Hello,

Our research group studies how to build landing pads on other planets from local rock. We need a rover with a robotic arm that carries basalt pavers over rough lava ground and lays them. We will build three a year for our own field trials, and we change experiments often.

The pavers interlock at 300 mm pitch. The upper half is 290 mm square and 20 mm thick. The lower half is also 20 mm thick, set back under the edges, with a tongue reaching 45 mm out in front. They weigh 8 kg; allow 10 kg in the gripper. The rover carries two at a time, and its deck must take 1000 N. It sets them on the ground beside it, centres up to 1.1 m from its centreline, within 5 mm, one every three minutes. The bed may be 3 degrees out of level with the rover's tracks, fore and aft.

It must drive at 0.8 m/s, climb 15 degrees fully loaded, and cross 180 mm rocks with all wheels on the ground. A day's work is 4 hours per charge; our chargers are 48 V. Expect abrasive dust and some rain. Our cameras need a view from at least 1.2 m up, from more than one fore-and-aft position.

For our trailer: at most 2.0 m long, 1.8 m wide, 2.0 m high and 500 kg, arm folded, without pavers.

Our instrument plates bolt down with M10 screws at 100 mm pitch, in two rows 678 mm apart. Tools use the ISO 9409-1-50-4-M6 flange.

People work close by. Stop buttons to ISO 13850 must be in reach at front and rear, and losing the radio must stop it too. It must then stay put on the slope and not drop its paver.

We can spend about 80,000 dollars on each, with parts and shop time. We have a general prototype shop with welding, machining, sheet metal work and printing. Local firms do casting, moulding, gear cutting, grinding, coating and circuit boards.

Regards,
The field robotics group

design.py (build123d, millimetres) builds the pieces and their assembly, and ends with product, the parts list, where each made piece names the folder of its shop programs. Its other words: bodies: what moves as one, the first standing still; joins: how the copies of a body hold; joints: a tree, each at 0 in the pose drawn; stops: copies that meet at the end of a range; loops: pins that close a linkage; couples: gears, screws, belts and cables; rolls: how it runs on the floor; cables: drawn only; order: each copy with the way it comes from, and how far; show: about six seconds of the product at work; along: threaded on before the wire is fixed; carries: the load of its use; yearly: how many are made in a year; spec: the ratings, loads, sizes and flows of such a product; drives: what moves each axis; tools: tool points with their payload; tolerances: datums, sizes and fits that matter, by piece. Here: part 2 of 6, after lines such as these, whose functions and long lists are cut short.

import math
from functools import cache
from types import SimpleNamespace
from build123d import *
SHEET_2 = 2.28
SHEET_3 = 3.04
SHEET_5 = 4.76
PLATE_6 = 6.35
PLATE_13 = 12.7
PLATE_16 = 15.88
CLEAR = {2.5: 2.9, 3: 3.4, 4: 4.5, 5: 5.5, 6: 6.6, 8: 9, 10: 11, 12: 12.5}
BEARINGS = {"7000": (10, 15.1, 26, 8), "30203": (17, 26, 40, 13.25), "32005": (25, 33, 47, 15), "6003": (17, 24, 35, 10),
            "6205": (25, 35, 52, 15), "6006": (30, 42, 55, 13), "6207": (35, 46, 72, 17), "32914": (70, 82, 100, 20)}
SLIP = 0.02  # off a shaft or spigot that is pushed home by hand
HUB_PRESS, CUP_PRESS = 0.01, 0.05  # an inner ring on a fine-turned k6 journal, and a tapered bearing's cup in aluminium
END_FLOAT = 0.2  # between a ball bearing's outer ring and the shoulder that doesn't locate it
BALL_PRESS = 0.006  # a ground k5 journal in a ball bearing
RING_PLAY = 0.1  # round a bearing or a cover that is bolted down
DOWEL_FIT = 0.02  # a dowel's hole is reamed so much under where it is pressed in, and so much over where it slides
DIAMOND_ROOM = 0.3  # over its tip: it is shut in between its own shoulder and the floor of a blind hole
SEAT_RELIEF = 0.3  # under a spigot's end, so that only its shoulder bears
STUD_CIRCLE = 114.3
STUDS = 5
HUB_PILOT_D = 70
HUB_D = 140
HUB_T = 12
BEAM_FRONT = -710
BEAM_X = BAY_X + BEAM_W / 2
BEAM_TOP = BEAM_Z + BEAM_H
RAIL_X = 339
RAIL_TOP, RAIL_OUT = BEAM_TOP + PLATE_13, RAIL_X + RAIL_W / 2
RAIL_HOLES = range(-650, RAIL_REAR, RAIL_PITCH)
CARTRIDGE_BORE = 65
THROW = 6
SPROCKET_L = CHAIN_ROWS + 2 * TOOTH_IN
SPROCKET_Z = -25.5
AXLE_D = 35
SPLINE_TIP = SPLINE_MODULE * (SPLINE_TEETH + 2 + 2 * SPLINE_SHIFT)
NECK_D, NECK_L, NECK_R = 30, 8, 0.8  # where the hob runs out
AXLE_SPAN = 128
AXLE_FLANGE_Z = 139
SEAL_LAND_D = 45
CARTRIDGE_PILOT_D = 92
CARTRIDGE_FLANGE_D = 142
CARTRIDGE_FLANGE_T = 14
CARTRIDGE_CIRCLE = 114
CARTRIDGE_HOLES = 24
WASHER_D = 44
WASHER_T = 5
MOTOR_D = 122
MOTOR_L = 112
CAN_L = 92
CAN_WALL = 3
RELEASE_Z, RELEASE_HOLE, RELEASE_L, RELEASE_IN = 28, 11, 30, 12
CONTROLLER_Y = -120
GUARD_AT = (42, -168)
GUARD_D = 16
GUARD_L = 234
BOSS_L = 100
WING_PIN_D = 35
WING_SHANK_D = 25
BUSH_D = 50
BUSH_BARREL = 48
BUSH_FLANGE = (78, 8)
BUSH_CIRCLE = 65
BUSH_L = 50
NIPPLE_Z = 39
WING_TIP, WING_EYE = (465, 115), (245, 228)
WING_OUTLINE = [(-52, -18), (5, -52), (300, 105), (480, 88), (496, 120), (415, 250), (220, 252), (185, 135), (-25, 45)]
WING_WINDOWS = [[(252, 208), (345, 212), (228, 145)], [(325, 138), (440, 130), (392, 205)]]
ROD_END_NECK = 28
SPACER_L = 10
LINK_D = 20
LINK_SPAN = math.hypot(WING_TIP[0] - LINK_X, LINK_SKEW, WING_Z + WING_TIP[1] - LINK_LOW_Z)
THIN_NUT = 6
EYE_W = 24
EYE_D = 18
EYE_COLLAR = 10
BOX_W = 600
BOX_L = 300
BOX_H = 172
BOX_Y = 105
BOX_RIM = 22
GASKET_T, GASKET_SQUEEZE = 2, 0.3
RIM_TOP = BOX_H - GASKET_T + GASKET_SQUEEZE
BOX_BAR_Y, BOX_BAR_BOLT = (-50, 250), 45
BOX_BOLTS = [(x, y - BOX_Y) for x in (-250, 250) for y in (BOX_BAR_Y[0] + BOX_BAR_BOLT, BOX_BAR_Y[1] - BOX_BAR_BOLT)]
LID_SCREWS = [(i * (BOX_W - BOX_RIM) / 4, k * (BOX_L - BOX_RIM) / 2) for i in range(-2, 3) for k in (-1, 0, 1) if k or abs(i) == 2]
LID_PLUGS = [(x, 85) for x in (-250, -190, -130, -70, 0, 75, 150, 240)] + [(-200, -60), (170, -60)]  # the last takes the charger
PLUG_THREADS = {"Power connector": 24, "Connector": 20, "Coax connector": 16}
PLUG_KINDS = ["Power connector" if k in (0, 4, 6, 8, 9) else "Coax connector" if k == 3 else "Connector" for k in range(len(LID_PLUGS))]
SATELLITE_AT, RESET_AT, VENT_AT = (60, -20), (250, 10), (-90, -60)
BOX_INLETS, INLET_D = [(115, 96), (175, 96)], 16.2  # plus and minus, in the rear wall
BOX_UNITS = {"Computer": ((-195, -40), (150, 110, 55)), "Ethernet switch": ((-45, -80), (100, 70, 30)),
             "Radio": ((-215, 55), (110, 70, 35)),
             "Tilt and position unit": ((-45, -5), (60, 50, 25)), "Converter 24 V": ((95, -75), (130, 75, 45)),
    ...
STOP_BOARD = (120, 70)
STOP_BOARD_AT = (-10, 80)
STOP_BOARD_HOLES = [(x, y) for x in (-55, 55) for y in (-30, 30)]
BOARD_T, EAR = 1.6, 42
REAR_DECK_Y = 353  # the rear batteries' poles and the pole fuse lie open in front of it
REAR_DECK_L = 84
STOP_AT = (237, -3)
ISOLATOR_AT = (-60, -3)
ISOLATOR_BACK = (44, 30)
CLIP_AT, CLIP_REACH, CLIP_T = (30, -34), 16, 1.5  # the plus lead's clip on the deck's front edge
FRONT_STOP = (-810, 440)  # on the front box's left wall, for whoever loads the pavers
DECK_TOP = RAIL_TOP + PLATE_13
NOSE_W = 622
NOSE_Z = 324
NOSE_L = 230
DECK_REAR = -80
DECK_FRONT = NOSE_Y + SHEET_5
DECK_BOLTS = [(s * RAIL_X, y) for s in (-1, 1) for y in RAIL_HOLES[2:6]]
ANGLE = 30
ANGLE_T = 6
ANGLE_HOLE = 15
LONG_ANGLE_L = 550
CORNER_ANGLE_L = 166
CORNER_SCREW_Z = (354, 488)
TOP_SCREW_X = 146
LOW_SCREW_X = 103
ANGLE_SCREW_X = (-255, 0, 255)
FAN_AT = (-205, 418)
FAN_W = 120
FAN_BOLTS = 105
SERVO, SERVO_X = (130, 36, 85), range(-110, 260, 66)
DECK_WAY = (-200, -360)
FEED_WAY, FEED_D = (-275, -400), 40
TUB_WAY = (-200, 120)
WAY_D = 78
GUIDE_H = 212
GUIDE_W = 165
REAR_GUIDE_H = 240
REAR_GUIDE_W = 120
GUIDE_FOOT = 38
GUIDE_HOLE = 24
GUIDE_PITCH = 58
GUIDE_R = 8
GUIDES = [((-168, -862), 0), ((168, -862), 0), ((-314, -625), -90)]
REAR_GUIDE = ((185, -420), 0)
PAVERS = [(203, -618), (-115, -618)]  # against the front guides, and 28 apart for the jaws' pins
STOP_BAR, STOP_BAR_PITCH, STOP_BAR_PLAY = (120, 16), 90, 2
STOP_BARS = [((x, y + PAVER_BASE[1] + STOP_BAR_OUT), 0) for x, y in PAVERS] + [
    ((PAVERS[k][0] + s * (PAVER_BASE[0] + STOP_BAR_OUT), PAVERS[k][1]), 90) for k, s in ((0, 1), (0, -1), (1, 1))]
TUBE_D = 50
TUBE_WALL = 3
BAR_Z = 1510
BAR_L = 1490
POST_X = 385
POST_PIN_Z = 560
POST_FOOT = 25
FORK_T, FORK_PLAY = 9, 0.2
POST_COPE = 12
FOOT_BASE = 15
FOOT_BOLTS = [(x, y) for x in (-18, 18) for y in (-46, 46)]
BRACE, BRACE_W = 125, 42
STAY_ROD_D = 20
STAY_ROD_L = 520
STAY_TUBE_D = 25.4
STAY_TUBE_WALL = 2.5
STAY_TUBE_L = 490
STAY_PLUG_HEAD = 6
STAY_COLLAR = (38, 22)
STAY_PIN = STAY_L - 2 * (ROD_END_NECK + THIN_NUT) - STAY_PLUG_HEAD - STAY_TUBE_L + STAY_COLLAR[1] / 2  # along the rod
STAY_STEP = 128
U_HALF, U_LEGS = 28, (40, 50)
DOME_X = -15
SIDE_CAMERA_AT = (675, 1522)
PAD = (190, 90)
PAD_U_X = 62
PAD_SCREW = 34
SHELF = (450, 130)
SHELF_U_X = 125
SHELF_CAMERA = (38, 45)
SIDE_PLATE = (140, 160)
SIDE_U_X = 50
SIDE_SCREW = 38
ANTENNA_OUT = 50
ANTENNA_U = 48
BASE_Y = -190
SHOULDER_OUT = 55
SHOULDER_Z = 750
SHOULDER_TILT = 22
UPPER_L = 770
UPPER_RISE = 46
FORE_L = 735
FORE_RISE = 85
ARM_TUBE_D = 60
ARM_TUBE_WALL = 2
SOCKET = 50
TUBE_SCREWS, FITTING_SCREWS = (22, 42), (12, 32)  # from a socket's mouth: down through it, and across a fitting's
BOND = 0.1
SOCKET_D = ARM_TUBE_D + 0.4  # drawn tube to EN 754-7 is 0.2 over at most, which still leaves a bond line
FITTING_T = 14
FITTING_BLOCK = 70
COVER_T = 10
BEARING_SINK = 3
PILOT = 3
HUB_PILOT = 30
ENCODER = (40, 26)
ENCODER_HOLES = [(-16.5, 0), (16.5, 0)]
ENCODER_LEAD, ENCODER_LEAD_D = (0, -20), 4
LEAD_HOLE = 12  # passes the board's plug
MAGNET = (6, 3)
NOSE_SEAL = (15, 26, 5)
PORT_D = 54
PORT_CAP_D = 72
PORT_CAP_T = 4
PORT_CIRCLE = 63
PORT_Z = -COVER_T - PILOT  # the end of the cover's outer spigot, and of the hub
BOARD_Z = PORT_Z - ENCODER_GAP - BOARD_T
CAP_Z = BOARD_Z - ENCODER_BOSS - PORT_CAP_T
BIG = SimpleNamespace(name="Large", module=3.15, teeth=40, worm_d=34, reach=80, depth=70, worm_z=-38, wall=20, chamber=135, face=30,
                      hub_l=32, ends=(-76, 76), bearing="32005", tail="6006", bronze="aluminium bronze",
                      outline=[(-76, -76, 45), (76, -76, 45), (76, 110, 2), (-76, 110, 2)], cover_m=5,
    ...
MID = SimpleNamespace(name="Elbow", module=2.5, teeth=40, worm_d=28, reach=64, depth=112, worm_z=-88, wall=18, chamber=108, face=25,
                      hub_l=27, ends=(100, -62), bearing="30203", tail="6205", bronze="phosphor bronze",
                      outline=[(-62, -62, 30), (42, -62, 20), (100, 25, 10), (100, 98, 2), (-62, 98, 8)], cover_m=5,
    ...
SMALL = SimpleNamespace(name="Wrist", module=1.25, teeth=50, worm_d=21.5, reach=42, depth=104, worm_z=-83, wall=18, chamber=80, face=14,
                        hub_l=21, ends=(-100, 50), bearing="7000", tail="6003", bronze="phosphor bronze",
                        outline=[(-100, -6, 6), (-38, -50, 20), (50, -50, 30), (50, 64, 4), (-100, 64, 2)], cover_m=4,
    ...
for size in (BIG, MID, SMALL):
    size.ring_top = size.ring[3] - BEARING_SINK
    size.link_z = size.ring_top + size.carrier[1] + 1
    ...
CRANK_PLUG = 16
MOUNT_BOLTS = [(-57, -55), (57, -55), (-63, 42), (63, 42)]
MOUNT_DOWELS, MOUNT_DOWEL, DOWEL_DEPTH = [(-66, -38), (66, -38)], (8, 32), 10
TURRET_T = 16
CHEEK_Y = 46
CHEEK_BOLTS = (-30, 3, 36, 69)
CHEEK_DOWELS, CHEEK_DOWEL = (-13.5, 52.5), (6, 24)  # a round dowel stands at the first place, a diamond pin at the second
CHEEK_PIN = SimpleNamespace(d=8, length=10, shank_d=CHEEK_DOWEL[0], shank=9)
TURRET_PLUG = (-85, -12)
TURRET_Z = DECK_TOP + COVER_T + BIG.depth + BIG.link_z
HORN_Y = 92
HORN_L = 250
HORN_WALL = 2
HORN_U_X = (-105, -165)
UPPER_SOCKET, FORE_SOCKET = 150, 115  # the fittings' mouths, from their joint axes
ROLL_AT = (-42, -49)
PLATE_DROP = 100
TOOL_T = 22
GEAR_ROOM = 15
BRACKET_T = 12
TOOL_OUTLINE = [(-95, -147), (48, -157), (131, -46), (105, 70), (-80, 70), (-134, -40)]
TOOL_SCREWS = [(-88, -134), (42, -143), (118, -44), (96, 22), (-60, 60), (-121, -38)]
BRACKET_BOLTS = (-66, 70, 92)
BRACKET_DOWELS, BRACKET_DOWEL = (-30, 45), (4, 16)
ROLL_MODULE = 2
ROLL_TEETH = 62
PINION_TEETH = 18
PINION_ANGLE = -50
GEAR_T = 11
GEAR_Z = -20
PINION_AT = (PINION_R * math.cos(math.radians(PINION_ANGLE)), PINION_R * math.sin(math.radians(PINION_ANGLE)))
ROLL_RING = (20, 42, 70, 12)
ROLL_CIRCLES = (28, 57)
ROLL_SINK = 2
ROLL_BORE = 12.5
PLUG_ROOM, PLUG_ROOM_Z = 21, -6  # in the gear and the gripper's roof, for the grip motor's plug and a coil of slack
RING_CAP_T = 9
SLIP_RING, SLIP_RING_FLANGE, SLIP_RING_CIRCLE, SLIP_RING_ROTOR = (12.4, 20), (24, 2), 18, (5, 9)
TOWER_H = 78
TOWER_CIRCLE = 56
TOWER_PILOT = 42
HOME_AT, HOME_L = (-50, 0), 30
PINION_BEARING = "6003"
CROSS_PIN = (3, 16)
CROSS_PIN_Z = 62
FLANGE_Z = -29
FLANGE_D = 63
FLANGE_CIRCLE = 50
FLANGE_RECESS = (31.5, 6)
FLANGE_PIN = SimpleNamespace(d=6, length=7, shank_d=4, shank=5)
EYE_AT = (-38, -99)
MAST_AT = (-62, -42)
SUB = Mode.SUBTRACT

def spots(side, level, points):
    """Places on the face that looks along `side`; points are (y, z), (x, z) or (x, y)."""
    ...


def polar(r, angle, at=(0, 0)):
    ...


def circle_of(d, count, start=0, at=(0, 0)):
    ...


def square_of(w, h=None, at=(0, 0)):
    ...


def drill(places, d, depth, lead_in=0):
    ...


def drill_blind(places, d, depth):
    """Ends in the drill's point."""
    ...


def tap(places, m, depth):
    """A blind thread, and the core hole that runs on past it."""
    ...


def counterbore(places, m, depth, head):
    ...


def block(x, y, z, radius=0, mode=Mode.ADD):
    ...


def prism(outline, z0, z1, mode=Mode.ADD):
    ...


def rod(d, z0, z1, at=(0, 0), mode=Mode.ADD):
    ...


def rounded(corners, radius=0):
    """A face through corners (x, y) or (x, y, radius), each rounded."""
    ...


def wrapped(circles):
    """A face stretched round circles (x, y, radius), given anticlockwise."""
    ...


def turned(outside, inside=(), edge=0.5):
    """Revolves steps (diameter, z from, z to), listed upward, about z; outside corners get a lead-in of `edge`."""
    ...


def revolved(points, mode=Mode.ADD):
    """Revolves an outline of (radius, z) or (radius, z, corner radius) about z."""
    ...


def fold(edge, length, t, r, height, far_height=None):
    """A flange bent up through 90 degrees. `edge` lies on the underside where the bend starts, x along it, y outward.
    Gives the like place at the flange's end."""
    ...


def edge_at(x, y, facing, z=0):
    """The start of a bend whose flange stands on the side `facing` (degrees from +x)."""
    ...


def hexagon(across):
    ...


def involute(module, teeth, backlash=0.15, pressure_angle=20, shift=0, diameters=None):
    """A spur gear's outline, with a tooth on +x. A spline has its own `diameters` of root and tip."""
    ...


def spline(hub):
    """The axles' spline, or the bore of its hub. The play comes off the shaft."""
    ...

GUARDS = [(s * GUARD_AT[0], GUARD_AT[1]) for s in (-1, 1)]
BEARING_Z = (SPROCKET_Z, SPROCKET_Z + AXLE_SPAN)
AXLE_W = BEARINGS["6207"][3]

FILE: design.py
def make_axle_cartridge():  # pilot and bolt circle lie off the axle, toward +x; the outer rings slide into H7 seats
    seat, end = BEARINGS["6207"][2], AXLE_FLANGE_Z - 4
    low, high = SPROCKET_Z + AXLE_W + END_FLOAT / 2, BEARING_Z[1] - END_FLOAT / 2
    with BuildPart() as part:
        turned([(seat + 4, SPROCKET_Z, 0), (CARTRIDGE_FLANGE_D, 0, CARTRIDGE_FLANGE_T), (86, CARTRIDGE_FLANGE_T, end)],
               [(seat, SPROCKET_Z, low), (CARTRIDGE_BORE, low, high), (seat, high, end)])
        prism(Face(Wire.make_circle((CARTRIDGE_PILOT_D - 0.05) / 2)).moved(Location((THROW, 0))) - Face(Wire.make_circle(seat / 2 + 1)),
              SPROCKET_Z, 0)
        drill(spots("+Z", CARTRIDGE_FLANGE_T, circle_of(CARTRIDGE_CIRCLE, CARTRIDGE_HOLES, 0, (THROW, 0))), CLEAR[8], CARTRIDGE_FLANGE_T)
    return part.part


AXLE_END = SPROCKET_Z - SPROCKET_L + 1
SPLINE_END = SPROCKET_Z - 2 - NECK_L
# radius and z; the neck's rising flank leads the bearings on
NECK = [(NECK_D / 2 + 3, SPLINE_END - 5), (NECK_D / 2, SPLINE_END, NECK_R), (NECK_D / 2, SPLINE_END + NECK_L, NECK_R),
        (NECK_D / 2 + 3, SPLINE_END + NECK_L + 3)]
# the two k5 journals, and the relief between them
AXLE_GROUND = [(AXLE_D + BALL_PRESS, BEARING_Z[0], BEARING_Z[0] + AXLE_W), (AXLE_D - 0.2, BEARING_Z[0] + AXLE_W, BEARING_Z[1]),
               (AXLE_D + BALL_PRESS, BEARING_Z[1], BEARING_Z[1] + AXLE_W)]


def make_axle():
    face = AXLE_FLANGE_Z + HUB_T
    with BuildPart() as part:
        turned([(SPLINE_TIP, AXLE_END, SPROCKET_Z), *AXLE_GROUND, (SEAL_LAND_D, BEARING_Z[1] + AXLE_W, AXLE_FLANGE_Z),
                (HUB_D, AXLE_FLANGE_Z, face), (HUB_PILOT_D - 0.1, face, face + 8)], edge=1)
        revolved(NECK, SUB)
        prism(Face(Wire.make_circle(AXLE_D)) - spline(hub=False), AXLE_END, SPLINE_END + 1, SUB)
        tap(spots("-Z", AXLE_END, [(0, 0)]), 12, 24)
        drill(spots("+Z", face, circle_of(STUD_CIRCLE, STUDS)), 12, HUB_T)
    return part.part


def make_axle_spacer():
    with BuildPart() as part:
        turned([(44, 0, AXLE_SPAN - AXLE_W)], [(AXLE_D + 0.5, 0, AXLE_SPAN - AXLE_W)])
    return part.part


def make_end_washer():
    with BuildPart() as part:
        turned([(WASHER_D, 0, WASHER_T)], [(CLEAR[12], 0, WASHER_T)])
    return part.part


MOTOR_END = MOTOR_L + 14
CAN_SCREW_Z = 7


def can_screws(r):
    return spots("+X", r, [(0, CAN_SCREW_Z)]) + spots("+Y", r, [(0, CAN_SCREW_Z)])


def release_place(r):
    """Where the brake's release screw passes the radius r, in the can's frame."""
    return spots("-Y", -r, [(0, MOTOR_END - MOTOR_L + RELEASE_Z)])[0]


def make_motor_can():
    with BuildPart() as part:
        turned([(MOTOR_D, 0, CAN_L)], [(MOTOR_D - 2 * CAN_WALL, 0, CAN_L - CAN_WALL), (0, CAN_L - CAN_WALL, CAN_L)], 1)
        drill(can_screws(MOTOR_D / 2), CLEAR[4], 2 * CAN_WALL)
        drill([release_place(MOTOR_D / 2)], RELEASE_HOLE, 2 * CAN_WALL)
    return part.part


def make_guard_rod():
    with BuildPart() as part:
        turned([(GUARD_D, 0, GUARD_L)])
        tap(spots("-Z", 0, [(0, 0)]) + spots("+Z", GUARD_L, [(0, 0)]), 8, 16)
    return part.part


def make_guard_plate():
    x, y = GUARD_AT
    with BuildPart() as part:
        prism(wrapped([(-x, y, 14), (x, y, 14), (0, CONTROLLER_Y, 44)]), 0, SHEET_5)
        drill(spots("+Z", SHEET_5, GUARDS), CLEAR[8], SHEET_5)
    return part.part


# ================================================================ differential
def make_wing():
    with BuildPart() as part:
        prism(rounded(WING_OUTLINE, 18), 0, PLATE_16)
        for window in WING_WINDOWS:
            prism(rounded(window, 9), 0, PLATE_16, SUB)
        drill(spots("+Z", PLATE_16, [(0, 0)]), BUSH_D, PLATE_16, 0.5)
        drill(spots("+Z", PLATE_16, circle_of(BUSH_CIRCLE, 6)), 6, PLATE_16)
        drill(spots("+Z", PLATE_16, [WING_TIP, WING_EYE]), CLEAR[12], PLATE_16)
    return part.part


def make_wing_bush():  # long, since the actuator pulls beside the wing; grease pressed in through its barrel drives the dust out
    seat, (d, t) = 1 + PLATE_16, BUSH_FLANGE
    with BuildPart() as part:
        turned([(BUSH_D - SLIP, 0, seat), (d, seat, seat + t), (BUSH_BARREL, seat + t, BUSH_L)], [(WING_PIN_D, 0, BUSH_L)])
        drill(spots("+Z", seat + t, circle_of(BUSH_CIRCLE, 6)), CLEAR[6], t)
        drill(spots("+Y", BUSH_BARREL / 2, [(0, NIPPLE_Z)]), 6, BUSH_BARREL / 2)
    return part.part


def make_wing_pin():
    journal = 2 * BUSH_L + 0.3
    with BuildPart() as part:
        turned([(WING_SHANK_D - 0.3, 1 - BOSS_L, 0), (WING_PIN_D - 0.12, 0, journal), (BUSH_BARREL, journal, journal + 8)])
        tap(spots("-Z", 1 - BOSS_L, [(0, 0)]), 12, 24)
    return part.part


def make_link_rod():
    length = LINK_SPAN - 2 * (ROD_END_NECK + THIN_NUT)
    with BuildPart() as part:
        turned([(LINK_D, 0, length)])
        tap(spots("-Z", 0, [(0, 0)]) + spots("+Z", length, [(0, 0)]), 12, 26)
    return part.part


def make_link_spacer():
    with BuildPart() as part:
        turned([(17, 0, SPACER_L)], [(CLEAR[12], 0, SPACER_L)])
    return part.part


def eye_sleeve(collar):
    with BuildPart() as part:
        turned([(36, 0, collar), (EYE_D - 0.06, collar, collar + EYE_W + 0.2)], [(CLEAR[12], 0, collar + EYE_W + 0.2)])
    return part.part


def make_short_eye_sleeve():
    return eye_sleeve(EYE_COLLAR)


def make_long_eye_sleeve():
    return eye_sleeve(EYE_COLLAR + PLATE_16 + 2)


# ================================================================ enclosure and rear deck
def unit_screws(at, size):
    return [(at[0] + s * (size[0] / 2 - 12), at[1]) for s in (-1, 1)]


def make_enclosure():  # its corners are closed with sealant after folding
    t, r = SHEET_2, 3
    x, y = BOX_W / 2 - t - r, BOX_L / 2 - t - r
    with BuildPart() as part:
        block((-x, x), (-y, y), (0, t))
        for s in (-1, 1):
            fold(edge_at(s * x, 0, 90 - 90 * s), 2 * y - 1, t, r, RIM_TOP - PLATE_6)
            fold(edge_at(0, s * y, 90 * s), 2 * x - 1, t, r, RIM_TOP - PLATE_6)
        drill(spots("+Z", t, BOX_BOLTS), CLEAR[6], t)
        drill(spots("+Z", t, [p for at, size in BOX_UNITS.values() for p in unit_screws(at, size)]), CLEAR[4], t)
        drill(spots("+Z", t, [(STOP_BOARD_AT[0] + u, STOP_BOARD_AT[1] + v) for u, v in STOP_BOARD_HOLES]), 4.2, t)
        drill(spots("+Y", BOX_L / 2, BOX_INLETS), INLET_D, t)
    return part.part


def lid_frame(t, hole):
    with BuildPart() as part:
        with BuildSketch():
            RectangleRounded(BOX_W, BOX_L, 5)
            RectangleRounded(BOX_W - 2 * BOX_RIM, BOX_L - 2 * BOX_RIM, 5, mode=SUB)
        extrude(amount=t)
        drill(spots("+Z", t, LID_SCREWS), hole, t)
    return part.part


def make_enclosure_rim():
    return lid_frame(PLATE_6, 4)


def make_lid_gasket():
    return lid_frame(GASKET_T, CLEAR[4])


def make_enclosure_lid():
    with BuildPart() as part:
        with BuildSketch():
            RectangleRounded(BOX_W + 6, BOX_L + 6, 6)
        extrude(amount=SHEET_5)
        drill(spots("+Z", SHEET_5, LID_SCREWS), CLEAR[4], SHEET_5)
        for at, kind in zip(LID_PLUGS, PLUG_KINDS):
            drill(spots("+Z", SHEET_5, [at]), PLUG_THREADS[kind], SHEET_5)
        drill(spots("+Z", SHEET_5, [SATELLITE_AT, RESET_AT, VENT_AT]), 16, SHEET_5)
    return part.part


WRAP_T = 1
WRAP_R = 4
WRAP_H = BOX_H - 8


def make_dust_wrap():  # a band of cloth round the enclosure's walls, closed at the back
    x, y = BOX_W / 2 - WRAP_R, BOX_L / 2 - WRAP_R
    with BuildPart() as part:
        block((-x, x), (-WRAP_H / 2, WRAP_H / 2), (0, WRAP_T))
        for s in (-1, 1):
            side = fold(edge_at(s * x, 0, 90 - 90 * s), WRAP_H, WRAP_T, WRAP_R, 2 * y + WRAP_R + WRAP_T)
            fold(side, WRAP_H, WRAP_T, WRAP_R, x + WRAP_R + WRAP_T - 0.5)
        drill(spots("+Z", BOX_L + 2 * WRAP_T, [(-u, v - BOX_H / 2) for u, v in BOX_INLETS]), 26, WRAP_T)  # round the glands
    return part.part


def make_enclosure_bar():
    with BuildPart() as part:
        block((-RAIL_OUT, RAIL_OUT), (-14, BOX_BAR_BOLT + 15), (0, PLATE_6), 5)
        drill(spots("+Z", PLATE_6, [(s * RAIL_X, 0) for s in (-1, 1)]), CLEAR[10], PLATE_6)
        drill(spots("+Z", PLATE_6, [(x, BOX_BAR_BOLT) for x, _ in BOX_BOLTS[::2]]), 6, PLATE_6)
        heads = [(-x, BOX_BAR_Y[1] - BOX_Y - y) for x, y in unit_screws(*BOX_UNITS["Second contactor"])]
        drill(spots("+Z", PLATE_6, heads), CLEAR[10], PLATE_6)  # room for two screw heads under the enclosure
    return part.part


def make_rear_deck():
    t = PLATE_13
    with BuildPart() as part:
        with BuildSketch():
            RectangleRounded(2 * RAIL_OUT, REAR_DECK_L, 6)
        extrude(amount=t)
        drill(spots("+Z", t, [(s * RAIL_X, RAIL_HOLES[-1] - REAR_DECK_Y) for s in (-1, 1)]), CLEAR[10], t)
        drill(spots("+Z", t, [CLIP_AT, *((x + s * EAR, y) for x, y in (STOP_AT, ISOLATOR_AT) for s in (-1, 1))]), 5, t)
        drill(spots("+Z", t, [ISOLATOR_AT]), ISOLATOR_BACK[0] + 4, t)
    return part.part


# ================================================================ deck, front box and guides
def guide_screws(at, turn):
    return [polar(s * GUIDE_PITCH / 2, turn, polar(GUIDE_HOLE, turn - 90, at)) for s in (-1, 1)]


def on_deck(points):
    """Points of the base joint, as they lie on the deck."""
    return [(-x, BASE_Y - y) for x, y in points]


def stop_bar_screws():
    return [polar(s * STOP_BAR_PITCH / 2, turn, at) for at, turn in STOP_BARS for s in (-1, 1)]


NOSE_ROWS = (DECK_FRONT + ANGLE_HOLE, DECK_FRONT + NOSE_L - SHEET_3 - ANGLE_HOLE)


def make_deck():
    half = [(NOSE_W / 2, DECK_FRONT, 0), (NOSE_W / 2, BEAM_FRONT - 15, 8), (RAIL_OUT, BEAM_FRONT + 15, 8), (RAIL_OUT, DECK_REAR, 8)]
    with BuildPart() as part:
        prism(rounded(half + [(-x, y, r) for x, y, r in half[::-1]]), 0, PLATE_13)
        for x, y in PAVERS:  # windows under the pavers save weight
            block((x - 105, x + 105), (-680, y + 85), (0, PLATE_13), 25, SUB)
        drill(spots("+Z", PLATE_13, DECK_BOLTS), CLEAR[10], PLATE_13)
        drill(spots("+Z", PLATE_13, on_deck(MOUNT_BOLTS)), CLEAR[8], PLATE_13)
        drill(spots("+Z", PLATE_13, on_deck(MOUNT_DOWELS)), MOUNT_DOWEL[0] + DOWEL_FIT, PLATE_13)
        drill(spots("+Z", PLATE_13, [(0, BASE_Y)]), PORT_CAP_D + 4, PLATE_13)
        drill(spots("+Z", PLATE_13, [DECK_WAY]), WAY_D, PLATE_13)
        drill(spots("+Z", PLATE_13, [FEED_WAY]), FEED_D, PLATE_13)
        drill(spots("+Z", PLATE_13, stop_bar_screws()), 6, PLATE_13)
        counterbore(spots("+Z", PLATE_13, [(x, y) for x in ANGLE_SCREW_X for y in NOSE_ROWS]), 6, PLATE_13, 7)
        drill(spots("+Z", PLATE_13, [p for at, turn in [*GUIDES, REAR_GUIDE] for p in guide_screws(at, turn)]), 6, PLATE_13)
    return part.part


def make_paver_stop():  # lies under a paver's overhang, and leaves its corners to the jaws
    with BuildPart() as part:
        with BuildSketch():
            RectangleRounded(*STOP_BAR, 3)
        extrude(amount=PLATE_13)
        drill(spots("+Z", PLATE_13, [(s * STOP_BAR_PITCH / 2, 0) for s in (-1, 1)]), CLEAR[6], PLATE_13)
    return part.part


def servo_screws():
    return [(x, NOSE_L / 2 + s * (SERVO[0] / 2 - 12)) for x in SERVO_X for s in (-1, 1)]


def make_front_tub():
    t, r, height = SHEET_3, 4, RAIL_TOP - NOSE_Z
    x, y = NOSE_W / 2 - t - r, NOSE_L - t - r
    with BuildPart() as part:
        block((-x, x), (0, y), (0, t))
        fold(edge_at(0, y, 90), 2 * x - 1, t, r, height)
        for s, side in ((-1, "-X"), (1, "+X")):
            fold(edge_at(s * x, (y - 1) / 2, 90 - 90 * s), y - 1, t, r, height)
            drill(spots(side, s * NOSE_W / 2, [(ANGLE_HOLE, z - NOSE_Z) for z in CORNER_SCREW_Z]), CLEAR[6], t)
        drill(spots("+Z", t, [(u, ANGLE_HOLE) for u in ANGLE_SCREW_X]), CLEAR[6], t)
        drill(spots("+Z", t, servo_screws()), CLEAR[4], t)
        u, v = FRONT_STOP[0] - DECK_FRONT, FRONT_STOP[1] - NOSE_Z
        drill(spots("-X", -NOSE_W / 2, [(u + s * EAR, v) for s in (-1, 1)]), 5, t)
        drill(spots("-X", -NOSE_W / 2, [(u, v)]), 9, t)
        drill(spots("+Y", NOSE_L, [(s * TOP_SCREW_X, height - ANGLE_HOLE) for s in (-1, 1)]), CLEAR[6], t)
        drill(spots("+Y", NOSE_L, [TUB_WAY]), WAY_D, t)
        for place in spots("+Y", NOSE_L, [(u, 100) for u in range(100, 270, 20)]):  # air outlet, too narrow for a finger
            extrude(wrapped([(0, -32, 5), (0, 32, 5)]).moved(place), t, dir=(0, -1, 0), mode=SUB)
    return part.part


def front_screws():
    corner = NOSE_W / 2 - SHEET_3 - ANGLE_HOLE
    return [(s * x, z) for s in (-1, 1) for x, z in [*((corner, z) for z in CORNER_SCREW_Z), (TOP_SCREW_X, RAIL_TOP - ANGLE_HOLE),
            (LOW_SCREW_X, NOSE_Z + SHEET_3 + ANGLE_HOLE)]]


def make_front_plate():
    with BuildPart() as part:
        block((-NOSE_W / 2, NOSE_W / 2), (NOSE_Z, DECK_TOP), (0, SHEET_5), 2)
        drill(spots("+Z", SHEET_5, front_screws()), CLEAR[6], SHEET_5)
        drill(spots("+Z", SHEET_5, square_of(FAN_BOLTS, at=FAN_AT)), CLEAR[4], SHEET_5)
        drill(spots("+Z", SHEET_5, [FAN_AT]), FAN_W - 6, SHEET_5)
    return part.part


def angle_bar(length, floor_holes, wall_holes):
    with BuildPart() as part:
        block((-length / 2, length / 2), (0, ANGLE), (0, ANGLE))
        block((-length / 2, length / 2), (ANGLE_T, ANGLE), (ANGLE_T, ANGLE), mode=SUB)
        drill(spots("-Z", 0, [(x, ANGLE_HOLE) for x in floor_holes]), 6, ANGLE_T)
        drill(spots("-Y", 0, [(x, ANGLE_HOLE) for x in wall_holes]), 6, ANGLE_T)
    return part.part


def make_long_angle():
    return angle_bar(LONG_ANGLE_L, ANGLE_SCREW_X, (-TOP_SCREW_X, -LOW_SCREW_X, LOW_SCREW_X, TOP_SCREW_X))


def make_corner_angle():
    holes = [s * (CORNER_SCREW_Z[1] - CORNER_SCREW_Z[0]) / 2 for s in (-1, 1)]
    return angle_bar(CORNER_ANGLE_L, holes, holes)


def paver_guide(width, height, t, r, tip):
    """Lies on its face: y runs up from the deck, the tapered returns stand in +z, the foot in -z."""
    low = t + r + 4
    x = width / 2 - t - GUIDE_R
    with BuildPart() as part:
        block((-x, x), (t + r, height), (0, t))
        fold(edge_at(x, (height + low) / 2, 0), height - low, t, GUIDE_R, tip, 52)
        fold(edge_at(-x, (height + low) / 2, 180), height - low, t, GUIDE_R, 52, tip)
        fold(Location((0, t + r, t), (180, 0, 0)), 2 * x, t, r, GUIDE_FOOT + t)
        drill(spots("-Y", 0, [(s * GUIDE_PITCH / 2, -GUIDE_HOLE) for s in (-1, 1)]), CLEAR[6], t)
    return part.part


def make_paver_guide():
    return paver_guide(GUIDE_W, GUIDE_H, SHEET_5, 6, 26)


def make_rear_guide():  # its returns taper less, so that the brake's die holds them
    return paver_guide(REAR_GUIDE_W, REAR_GUIDE_H, PLATE_6, 8, 34)


# ================================================================ gantry
def tube(d, wall, z0, z1):
    rod(d, z0, z1)
    rod(d - 2 * wall, z0, z1, mode=SUB)


def make_gantry_bar():
    with BuildPart() as part:
        tube(TUBE_D, TUBE_WALL, -BAR_L / 2, BAR_L / 2)
    return part.part


def make_gantry_post():
    top = BAR_Z - POST_PIN_Z
    with BuildPart() as part:
        tube(TUBE_D, TUBE_WALL, -POST_FOOT, top - POST_COPE)
        drill(spots("+X", TUBE_D / 2, [(0, top)]), TUBE_D, TUBE_D)
        drill(spots("+X", TUBE_D / 2, [(0, 0)]), CLEAR[12], TUBE_D)
    return part.part


def make_post_plug():  # the hinge bolt clamps through it
    with BuildPart() as part:
        turned([(TUBE_D - 2 * TUBE_WALL - 2 * BOND, -POST_FOOT, POST_FOOT)], edge=1)
        drill(spots("+X", TUBE_D / 2, [(0, 0)]), CLEAR[12], TUBE_D)
    return part.part


def make_knee_brace():
    with BuildPart() as part:
        prism(rounded([(-BRACE, 0), (0, -BRACE), (0, BRACE_W - BRACE), (BRACE_W - BRACE, 0)]), -PLATE_6 / 2, PLATE_6 / 2)
        middle = -(BRACE - BRACE_W / 2) / 2
        for s in (-1, 1):
            x, y = polar(s * 28, -45, (middle, middle))
            prism(wrapped([(*polar(17, a, (x, y)), 6) for a in (-45, 135)]), -PLATE_6 / 2, PLATE_6 / 2, SUB)
    return part.part


def make_post_foot():
    x, pin = POST_X - BEAM_X, POST_PIN_Z - BEAM_TOP
    out = TUBE_D / 2 + FORK_PLAY + FORK_T
    with BuildPart() as part:
        block((-30, x + out), (-60, 60), (0, FOOT_BASE), 6)
        for s in (-1, 1):
            block(sorted((x + s * (out - FORK_T), x + s * out)), (-32, 32), (FOOT_BASE, pin + 20))
        drill(spots("+X", x + out, [(0, pin)]), CLEAR[12], 2 * out)
        drill(spots("+Z", FOOT_BASE, FOOT_BOLTS), CLEAR[8], FOOT_BASE)
    return part.part


def make_stay_rod():
    with BuildPart() as part:
        rod(STAY_ROD_D, 0, STAY_ROD_L)
        tap(spots("-Z", 0, [(0, 0)]), 12, 26)
        # the first hole holds the gantry upright, the second leans it 16 degrees forward; the last, 31 degrees, is for work without the arm
        drill(spots("+X", STAY_ROD_D / 2, [(0, STAY_PIN - k * STAY_STEP) for k in range(3)]), 6, STAY_ROD_D)
    return part.part


def make_stay_tube():
    with BuildPart() as part:
        tube(STAY_TUBE_D, STAY_TUBE_WALL, 0, STAY_TUBE_L)
        drill(spots("+X", STAY_TUBE_D / 2, [(0, STAY_COLLAR[1] / 2)]), CLEAR[6], STAY_TUBE_D)
    return part.part


def make_stay_plug():
    with BuildPart() as part:
        turned([(STAY_TUBE_D - 2 * STAY_TUBE_WALL - BOND, -24, 0), (STAY_TUBE_D, 0, STAY_PLUG_HEAD)])
        drill(spots("+Z", STAY_PLUG_HEAD, [(0, 0)]), 12, 24 + STAY_PLUG_HEAD)
    return part.part


def make_stay_collar():
    d, length = STAY_COLLAR
    with BuildPart() as part:
        turned([(d, 0, length)], [(STAY_TUBE_D + 0.2, 0, length)])
        drill(spots("+X", d / 2, [(0, length / 2)]), CLEAR[6], d / 2)
    return part.part


def u_bolt_holes(xs, y=0):
    return [(x, y + s * U_HALF) for x in xs for s in (-1, 1)]


def make_sensor_pad():
    with BuildPart() as part:
        with BuildSketch():
            RectangleRounded(*PAD, 6)
        extrude(amount=PLATE_6)
        drill(spots("+Z", PLATE_6, u_bolt_holes((-PAD_U_X, PAD_U_X))), CLEAR[6], PLATE_6)
        drill(spots("+Z", PLATE_6, [(0, s * PAD_SCREW) for s in (-1, 1)]), 5, PLATE_6)
    return part.part


def make_camera_shelf():
    with BuildPart() as part:
        with BuildSketch():
            RectangleRounded(*SHELF, 10)
        extrude(amount=PLATE_6)
        drill(spots("+Z", PLATE_6, u_bolt_holes((-SHELF_U_X, SHELF_U_X))), CLEAR[6], PLATE_6)
        drill(spots("+Z", PLATE_6, square_of(2 * SHELF_CAMERA[0], 2 * SHELF_CAMERA[1])), CLEAR[6], PLATE_6)
        for x in (DOME_X - PAD_U_X, DOME_X + PAD_U_X):  # room for the camera pad's U-bolts
            prism(wrapped([(x, -19, 4), (x, 19, 4)]), 0, PLATE_6, SUB)
    return part.part


def make_side_plate():
    with BuildPart() as part:
        with BuildSketch():
            RectangleRounded(*SIDE_PLATE, 3)
        extrude(amount=SHEET_5)
        drill(spots("+Z", SHEET_5, u_bolt_holes((-SIDE_U_X, SIDE_U_X), BAR_Z - SIDE_CAMERA_AT[1])), CLEAR[6], SHEET_5)
        drill(spots("+Z", SHEET_5, [(0, BAR_Z - SIDE_CAMERA_AT[1] + s * SIDE_SCREW) for s in (-1, 1)]), CLEAR[4], SHEET_5)
    return part.part


def make_antenna_bracket():
    t, r = SHEET_5, 6
    with BuildPart() as part:
        block((-42, 42), (-ANTENNA_OUT - 26, -t - r), (0, t))
        fold(edge_at(0, -t - r, 90), 84, t, r, ANTENNA_U + 18)
        drill(spots("+Z", t, [(0, -ANTENNA_OUT)]), 16.5, t)
        drill(spots("+Y", 0, [(s * U_HALF, ANTENNA_U) for s in (-1, 1)]), CLEAR[6], t)
    return part.part


# ================================================================ arm: the worm joints
def outward(j, x):
    """The side of a joint's housing on which the worm's end at x lies."""
    return "+X" if x == max(j.ends) else "-X"


def in_socket(mouth, depths, across):
    return [(mouth - math.copysign(depth, mouth), across) for depth in depths]


def joint_housing(j):
    with BuildPart() as part:
        prism(rounded(j.outline), -j.depth, 0)
        drill(spots("-Z", -j.depth, [(0, 0)]), j.chamber, j.depth - j.wall, 0.5)
        drill(spots("+Z", 0, [(0, 0)]), j.ring[2] + RING_PLAY, BEARING_SINK, 0.5)
        drill(spots("+Z", 0, [(0, 0)]), j.ring[0] + 4, j.wall)
        drill(spots("+Z", -BEARING_SINK, [(0, 0)]), j.ring[1] + 3, 1)  # the inner ring runs free
        if j.circles[1] + j.ring_m < j.chamber:
            drill(spots("+Z", 0, circle_of(j.circles[1], j.holes)), j.ring_m, j.wall)
        else:
            tap(spots("+Z", -BEARING_SINK, circle_of(j.circles[1], j.holes)), j.ring_m, 11.5)
        tap(spots("-Z", -j.depth, j.cover_holes), j.cover_m, 2.25 * j.cover_m + 2)
        for x in j.ends:
            drill(spots(outward(j, x), x, [(j.reach, j.worm_z)]), BEARINGS[j.bearing][2], abs(j.ends[1] - j.ends[0]) / 2, 0.5)
            tap(spots(outward(j, x), x, square_of(j.flange_bolts, at=(j.reach, j.worm_z))), j.flange_m, 2 * j.flange_m + 2)
        if j.tube:
            top = max(p[1] for p in j.outline)
            drill(spots(outward(j, j.ends[0]), j.ends[0], [j.tube]), SOCKET_D, SOCKET, 0.5)
            drill(spots("+Y", top, in_socket(j.ends[0], TUBE_SCREWS, j.tube[1])), CLEAR[5], top - j.tube[0])
            tap(spots("+Y", j.tube[0], in_socket(j.ends[0], TUBE_SCREWS, j.tube[1])), 5, ARM_TUBE_D / 2 + 8)
        else:
            tap(spots("-Z", -j.depth, MOUNT_BOLTS), 8, 19)
            drill(spots("-Z", -j.depth, MOUNT_DOWELS), MOUNT_DOWEL[0] - DOWEL_FIT, DOWEL_DEPTH + 2)
    return part.part


PORT_SCREWS = circle_of(PORT_CIRCLE, 4, 45)

def joint_cover(j):
    """z = 0 lies on the housing. One spigot centres it in the chamber, the other centres the encoder's cap. It holds the hub's second
    bearing, and a lip seal that keeps the grease from the encoder."""
    _, inner, seat, _ = BEARINGS[j.tail]
    top, shoulder = j.tail_top + j.depth, j.tail_end + j.depth - END_FLOAT
    with BuildPart() as part:
        prism(rounded(j.outline), -COVER_T, 0)
        rod(j.chamber - RING_PLAY, 0, PILOT)
        rod(seat + 12, PILOT, top)
        rod(PORT_D - 0.05, PORT_Z, -COVER_T)
        drill(spots("+Z", top, [(0, 0)]), seat, top - shoulder, 0.5)
        drill(spots("+Z", shoulder, [(0, 0)]), inner + 4, 0.5)  # the inner ring runs free
        drill(spots("+Z", top, [(0, 0)]), NOSE_SEAL[0] + 3, top - PORT_Z)
        drill(spots("-Z", PORT_Z, [(0, 0)]), NOSE_SEAL[1], NOSE_SEAL[2], 0.5)
        tap(spots("-Z", -COVER_T, PORT_SCREWS), 3, 7.5)
        if j.tube:
            drill(spots("+Z", 0, j.cover_holes), CLEAR[j.cover_m], COVER_T)
        else:
            counterbore(spots("-Z", -COVER_T, j.cover_holes), j.cover_m, COVER_T, j.cover_m + 0.5)
            drill(spots("+Z", 0, MOUNT_BOLTS), CLEAR[8], COVER_T)
            drill(spots("+Z", 0, MOUNT_DOWELS), MOUNT_DOWEL[0] + DOWEL_FIT, COVER_T)
    return part.part


def make_encoder_cap():  # a dry room for the board; it comes off without opening the gearbox
    floor = CAP_Z + PORT_CAP_T
    with BuildPart() as part:
        rod(PORT_CAP_D, CAP_Z, -COVER_T)
        drill(spots("+Z", -COVER_T, [(0, 0)]), PORT_D, -COVER_T - floor, 0.5)
        for at in ENCODER_HOLES:
            rod(6, floor, BOARD_Z, at)
        drill(spots("+Z", BOARD_Z, ENCODER_HOLES), 2.5, BOARD_Z - CAP_Z)
        drill(spots("+Z", floor, [ENCODER_LEAD]), LEAD_HOLE, PORT_CAP_T)
        drill(spots("+Z", -COVER_T, PORT_SCREWS), CLEAR[3], -COVER_T - CAP_Z)
    return part.part


def seal_carrier(j):
    (d, t), (_, seal_d, seal_w) = j.carrier, j.seal
    top = j.ring_top + t
    with BuildPart() as part:
        turned([(d, 0.5, top)], [(j.ring[2] + 0.2, 0.5, j.ring_top), (seal_d - 3, j.ring_top, top - seal_w), (seal_d, top - seal_w, top)])
        counterbore(spots("+Z", top, circle_of(j.circles[1], j.holes)), j.ring_m, t, j.ring_m + 0.5)
    return part.part


def dowel_places(j):
    return circle_of(j.circles[0], 2, 180 / j.holes)


def output_hub(j):
    """The worm wheel is shrunk on its hexagon, between the crossed roller bearing and a ball bearing on its tail. Two dowels pass the torque
    on to the link. Its nose runs through the cover's seal and carries the encoder's magnet."""
    end, shoulder = j.hub_end + 0.5, j.hub_end + j.hub_l
    with BuildPart() as part:
        turned([(NOSE_SEAL[0], j.nose, j.tail_end), (BEARINGS[j.tail][0] + HUB_PRESS, j.tail_end, end),
                (round(1.12 * j.seat), end, shoulder), (j.ring[0] - SLIP, shoulder, j.ring_top), (j.seal[0], j.ring_top, j.link_z),
                (HUB_PILOT - SLIP, j.link_z, j.link_z + PILOT)],
               [(MAGNET[0] + 0.1, j.nose, j.nose + MAGNET[1]), (0, j.nose + MAGNET[1], shoulder + 6), (22, shoulder + 6, j.link_z + PILOT)])
        drill(spots("+Z", j.link_z, circle_of(j.circles[0], j.holes)), CLEAR[j.ring_m], j.link_z - j.ring_top)
        drill(spots("+Z", j.link_z, dowel_places(j)), j.ring_m - DOWEL_FIT, j.link_z - j.ring_top)
        prism(Face(Wire.make_circle(j.seat)) - hexagon(j.seat + j.shrink), end, shoulder, SUB)
    return part.part


def worm_cap(j):
    # shims under its spigot take the end play out of the worm's two bearings; they aren't drawn
    _, inner, seat, _ = BEARINGS[j.bearing]
    with BuildPart() as part:
        block((-j.flange / 2, j.flange / 2), (-j.flange / 2, j.flange / 2), (0, 6), 4)
        rod(seat - SLIP, -PILOT, 0)
        drill(spots("-Z", -PILOT, [(0, 0)]), round(inner + 4), PILOT)
        drill(spots("+Z", 6, square_of(j.flange_bolts)), CLEAR[j.flange_m], 6)
        if j.crank:  # with its plug out and the brake's lever pressed, a hexagon key winds the joint by hand
            drill(spots("+Z", 6, [(0, 0)]), CRANK_PLUG, 6)
    return part.part


def make_large_housing():
    return joint_housing(BIG)


def make_large_cover():
    return joint_cover(BIG)


def make_large_seal_carrier():
    return seal_carrier(BIG)


def make_large_hub():
    return output_hub(BIG)


def make_large_worm_cap():
    return worm_cap(BIG)


def make_elbow_housing():
    return joint_housing(MID)


def make_elbow_cover():
    return joint_cover(MID)


def make_elbow_seal_carrier():
    return seal_carrier(MID)


def make_elbow_hub():
    return output_hub(MID)


def make_elbow_worm_cap():
    return worm_cap(MID)


def make_wrist_housing():
    return joint_housing(SMALL)


def make_wrist_cover():
    return joint_cover(SMALL)


def make_wrist_seal_carrier():
    return seal_carrier(SMALL)


def make_wrist_hub():
    return output_hub(SMALL)


def make_wrist_worm_cap():
    return worm_cap(SMALL)


def circuit_board(size, holes, d):
    with BuildPart() as part:
        with BuildSketch():
            Rectangle(*size)
        extrude(amount=BOARD_T)
        drill(spots("+Z", BOARD_T, holes), d, BOARD_T)
    return part.part


def make_encoder_board():
    return circuit_board(ENCODER, ENCODER_HOLES, 2.7)


def make_stop_board():
    return circuit_board(STOP_BOARD, STOP_BOARD_HOLES, 3.2)


# ================================================================ arm: turret and links
def make_turret_foot():
    with BuildPart() as part:
        prism(rounded([(-110, -34), (-45, -50), (60, -50), (112, 10), (112, CHEEK_Y + PLATE_16 + 2), (-50, CHEEK_Y + PLATE_16 + 2),
                       (-110, 12)], 10), 0, TURRET_T)
        drill(spots("-Z", 0, [(0, 0)]), HUB_PILOT, TURRET_T, 0.5)
        counterbore(spots("+Z", TURRET_T, circle_of(BIG.circles[0], BIG.holes)), 8, TURRET_T, 8.5)
        drill(spots("+Z", TURRET_T, dowel_places(BIG)), BIG.ring_m + DOWEL_FIT, TURRET_T)
        counterbore(spots("-Z", 0, [(x, CHEEK_Y + PLATE_16 / 2) for x in CHEEK_BOLTS]), 8, TURRET_T, 8.5)
        dowel, pin = ((x, CHEEK_Y + PLATE_16 / 2) for x in CHEEK_DOWELS)
        drill(spots("-Z", 0, [dowel]), CHEEK_DOWEL[0] + DOWEL_FIT, TURRET_T)
        drill(spots("+Z", TURRET_T, [pin]), CHEEK_PIN.d + DOWEL_FIT, CHEEK_PIN.length + DIAMOND_ROOM)
        drill(spots("+Z", TURRET_T, [TURRET_PLUG]), 20, TURRET_T)
    return part.part


def on_cheek(points):
    """Points of the shoulder joint, which leans forward, as they lie on the cheek."""
    centre = (SHOULDER_OUT, SHOULDER_Z - TURRET_Z - TURRET_T)
    return [polar(y, 90 - SHOULDER_TILT, polar(x, -SHOULDER_TILT, centre)) for x, y in points]


def make_turret_cheek():
    with BuildPart() as part:
        prism(rounded([(-45, 0, 0), (110, 0, 0), *on_cheek([(76, -30), (76, 60), (-70, 135), (-182, 135), (-182, 48), (-95, 30)])], 12), 0,
              PLATE_16)
        drill(spots("+Z", PLATE_16, on_cheek(MOUNT_BOLTS)), CLEAR[8], PLATE_16)
        drill(spots("+Z", PLATE_16, on_cheek(MOUNT_DOWELS)), MOUNT_DOWEL[0] + DOWEL_FIT, PLATE_16)
        drill_blind(spots("-Y", 0, [(x, PLATE_16 / 2) for x in CHEEK_DOWELS]), CHEEK_DOWEL[0] - DOWEL_FIT, DOWEL_DEPTH + 2)
        drill(spots("+Z", PLATE_16, on_cheek([(0, 0)])), PORT_CAP_D + 4, PLATE_16)
        drill(spots("+Z", PLATE_16, on_cheek(u_bolt_holes(HORN_U_X, HORN_Y))), CLEAR[6], PLATE_16)
        tap(spots("-Y", 0, [(x, PLATE_16 / 2) for x in CHEEK_BOLTS]), 8, 20)
    return part.part


def make_cable_horn():
    with BuildPart() as part:
        tube(TUBE_D, HORN_WALL, 0, HORN_L)
    return part.part


def link_fitting(j, rise, mouth, outline):
    """A plate on a joint's hub, with a block into which the link's tube is bonded; the tube runs along x, on the side of `mouth`."""
    half, back = FITTING_BLOCK / 2, mouth - math.copysign(SOCKET + 6, mouth)
    with BuildPart() as part:
        prism(rounded(outline), 0, FITTING_T)
        block(sorted((back, mouth)), (rise - half, rise + half), (0, FITTING_BLOCK), 3)
        drill(spots("-Z", 0, [(0, 0)]), HUB_PILOT, FITTING_T, 0.5)
        drill(spots("+Z", FITTING_T, circle_of(j.circles[0], j.holes)), CLEAR[j.ring_m], FITTING_T)
        drill(spots("+Z", FITTING_T, dowel_places(j)), j.ring_m + DOWEL_FIT, FITTING_T)
        drill(spots("+X" if mouth > 0 else "-X", mouth, [(rise, half)]), SOCKET_D, SOCKET, 0.5)
        for level, d in ((rise + half, CLEAR[5]), (rise, 5)):
            drill(spots("+Y", level, in_socket(mouth, TUBE_SCREWS, half)), d, half)
        for level, d in ((FITTING_BLOCK * (mouth > 0), CLEAR[5]), (half, 5)):
            drill(spots("+Z" if mouth > 0 else "-Z", level, in_socket(mouth, FITTING_SCREWS, rise)), d, half)
    return part.part


def make_shoulder_fitting():  # the inside corner at the block is rounded
    top, low = UPPER_RISE + FITTING_BLOCK / 2, UPPER_RISE - FITTING_BLOCK / 2
    return link_fitting(BIG, UPPER_RISE, UPPER_SOCKET, [(-70, top, 4), (-70, low, 10), (-35, -50, 30), (40, -50, 30),
            (UPPER_SOCKET - SOCKET, low, 10), (UPPER_SOCKET, low, 3), (UPPER_SOCKET, top, 3)])


def make_forearm_fitting():  # the inside corner at the block is rounded
    top, low = FORE_RISE + FITTING_BLOCK / 2, FORE_RISE - FITTING_BLOCK / 2
    return link_fitting(MID, FORE_RISE, -FORE_SOCKET, [(-FORE_SOCKET, top, 3), (-FORE_SOCKET, low, 3), (SOCKET - FORE_SOCKET, low, 10),
            (-38, -42, 25), (42, -42, 25), (78, 50, 10), (78, top, 3)])


UPPER_TUBE_L = UPPER_L - UPPER_SOCKET - abs(MID.ends[0]) + 2 * SOCKET
FORE_TUBE_L = FORE_L - FORE_SOCKET - abs(SMALL.ends[0]) + 2 * SOCKET


def arm_tube(length):
    with BuildPart() as part:
        tube(ARM_TUBE_D, ARM_TUBE_WALL, 0, length)
        drill(spots("+X", ARM_TUBE_D / 2, [(0, z) for d in TUBE_SCREWS for z in (SOCKET - d, length - SOCKET + d)]), CLEAR[5], ARM_TUBE_D)
        drill(spots("+Y", ARM_TUBE_D / 2, [(0, SOCKET - d) for d in FITTING_SCREWS]), CLEAR[5], ARM_TUBE_D)
    return part.part


def make_upper_tube():
    return arm_tube(UPPER_TUBE_L)


def make_forearm_tube():
    return arm_tube(FORE_TUBE_L)


# ================================================================ tool: z = 0 is the top of the plate, on the roll axis
def make_wrist_bracket():
    x0, x1 = BRACKET_BOLTS[0] + ROLL_AT[0] - 10, BRACKET_BOLTS[-1] + ROLL_AT[0] + 10
    with BuildPart() as part:
        prism(rounded([(x0, -PLATE_DROP, 0), (x1, -PLATE_DROP, 0), (x1, -70, 10), (34, 36, 28), (-30, 36, 28), (-50, -55, 15),
                       (x0, -78, 5)]), 0, BRACKET_T)
        drill(spots("-Z", 0, [(0, 0)]), HUB_PILOT, BRACKET_T, 0.5)
        drill(spots("+Z", BRACKET_T, circle_of(SMALL.circles[0], SMALL.holes)), CLEAR[4], BRACKET_T)
        drill(spots("+Z", BRACKET_T, dowel_places(SMALL)), SMALL.ring_m + DOWEL_FIT, BRACKET_T)
        tap(spots("-Y", -PLATE_DROP, [(x + ROLL_AT[0], BRACKET_T / 2) for x in BRACKET_BOLTS]), 6, 15)
        drill_blind(spots("-Y", -PLATE_DROP, [(x + ROLL_AT[0], BRACKET_T / 2) for x in BRACKET_DOWELS]), BRACKET_DOWEL[0] - DOWEL_FIT,
                    DOWEL_DEPTH + 2)
    return part.part


BRACKET_SCREWS = [(x, -ROLL_AT[1] - BRACKET_T / 2) for x in BRACKET_BOLTS]
BRACKET_PINS = [(x, -ROLL_AT[1] - BRACKET_T / 2) for x in BRACKET_DOWELS]
TOWER_ANGLES = (0, 100, -100)
TOWER_SCREWS = [polar(TOWER_CIRCLE / 2, PINION_ANGLE + a, PINION_AT) for a in TOWER_ANGLES]
MAST_SCREWS = [(MAST_AT[0] + x, MAST_AT[1] - 24) for x in (-30, -8)]


def make_tool_plate():
    with BuildPart() as part:
        prism(rounded(TOOL_OUTLINE, 10), -TOOL_T, 0)
        drill(spots("-Z", -TOOL_T, [(0, 0)]), ROLL_MODULE * (ROLL_TEETH + 4), GEAR_ROOM)
        drill(spots("-Z", -TOOL_T, [PINION_AT]), ROLL_MODULE * (PINION_TEETH + 4), GEAR_ROOM)
        prism(rounded([(-78, -128), (35, -138), (12, -84), (-15, -84), (-18, -118), (-58, -116), (-62, -80), (-92, -80)], 5), -TOOL_T, -4,
              SUB)  # saves weight
        drill(spots("+Z", 0, [(0, 0)]), ROLL_RING[2], ROLL_SINK, 0.5)
        drill(spots("+Z", 0, [(0, 0)]), ROLL_RING[1] + 3, TOOL_T)
        drill(spots("+Z", 0, [PINION_AT]), 30, TOOL_T)
        drill(spots("+Z", 0, [PINION_AT]), TOWER_PILOT, PILOT + SEAT_RELIEF, 0.5)
        drill(spots("+Z", 0, BRACKET_PINS), BRACKET_DOWEL[0] + DOWEL_FIT, TOOL_T)
        drill(spots("+Z", 0, [HOME_AT]), 8, TOOL_T)
        drill(spots("+Z", 0, circle_of(ROLL_CIRCLES[1], 6)), 3, TOOL_T)
        drill(spots("+Z", 0, [EYE_AT]), 16, TOOL_T)
        tap(spots("+Z", 0, MAST_SCREWS), 4, 9)
        tap(spots("-Z", -TOOL_T, TOOL_SCREWS), 4, 9)
        counterbore(spots("-Z", -TOOL_T, BRACKET_SCREWS), 6, TOOL_T, 9)
        counterbore(spots("-Z", -TOOL_T, TOWER_SCREWS), 4, TOOL_T, 10)
    return part.part


def make_tool_cover():
    with BuildPart() as part:
        prism(rounded(TOOL_OUTLINE, 10), 0, SHEET_3)
        drill(spots("+Z", SHEET_3, [(0, 0)]), FLANGE_D + 1, SHEET_3)
        drill(spots("+Z", SHEET_3, [EYE_AT]), 18, SHEET_3)
        drill(spots("+Z", SHEET_3, TOOL_SCREWS), CLEAR[4], SHEET_3)
    return part.part


def make_roll_gear():  # with the tool flange beneath it
    top = GEAR_Z + GEAR_T
    with BuildPart() as part:
        turned([(FLANGE_D, FLANGE_Z, top), (ROLL_RING[1] - 4, top, -ROLL_SINK), (ROLL_RING[0] - SLIP, -ROLL_SINK, 4)],
               [(FLANGE_RECESS[0], FLANGE_Z, FLANGE_Z + FLANGE_RECESS[1]), (PLUG_ROOM, FLANGE_Z + FLANGE_RECESS[1], PLUG_ROOM_Z),
                (ROLL_BORE, PLUG_ROOM_Z, 4)])
        prism(involute(ROLL_MODULE, ROLL_TEETH), GEAR_Z, top)
        rod(PLUG_ROOM, GEAR_Z, top, mode=SUB)
        tap(spots("+Z", -ROLL_SINK, circle_of(ROLL_CIRCLES[0], 6)), 3, 9)
        tap(spots("-Z", FLANGE_Z, circle_of(FLANGE_CIRCLE, 4, 45)), 6, 13)
        drill_blind(spots("-Z", FLANGE_Z, [(FLANGE_CIRCLE / 2, 0)]), FLANGE_PIN.d + DOWEL_FIT, FLANGE_PIN.length + DIAMOND_ROOM)
        drill_blind(spots("+Z", top, [HOME_AT]), MAGNET[0] + 0.1, MAGNET[1])
    return part.part


def make_slip_ring_cap():  # it also keeps the dust from the roll bearing
    with BuildPart() as part:
        turned([(ROLL_RING[2], 0, RING_CAP_T)], [(ROLL_RING[1] + 3, 0, 5), (10.5, 5, RING_CAP_T)])
        drill(spots("+Z", RING_CAP_T, circle_of(ROLL_CIRCLES[1], 6)), CLEAR[3], RING_CAP_T)
        drill(spots("+Z", RING_CAP_T, circle_of(SLIP_RING_CIRCLE, 3)), 2.5, RING_CAP_T)
    return part.part


def make_roll_pinion():
    d, inner, _, width = BEARINGS[PINION_BEARING]
    top = TOWER_H - PILOT - 1
    with BuildPart() as part:
        turned([(inner - 2, GEAR_Z, -PILOT), (d, -PILOT, width - PILOT), (d - 0.4, width - PILOT, top)],
               [(0, GEAR_Z, top - 26), (MID.shaft_d + 0.1, top - 26, top)])
        prism(involute(ROLL_MODULE, PINION_TEETH), GEAR_Z, GEAR_Z + GEAR_T)
        drill(spots("+X", d / 2, [(0, CROSS_PIN_Z)]), CROSS_PIN[0] - DOWEL_FIT, d)
    return part.part
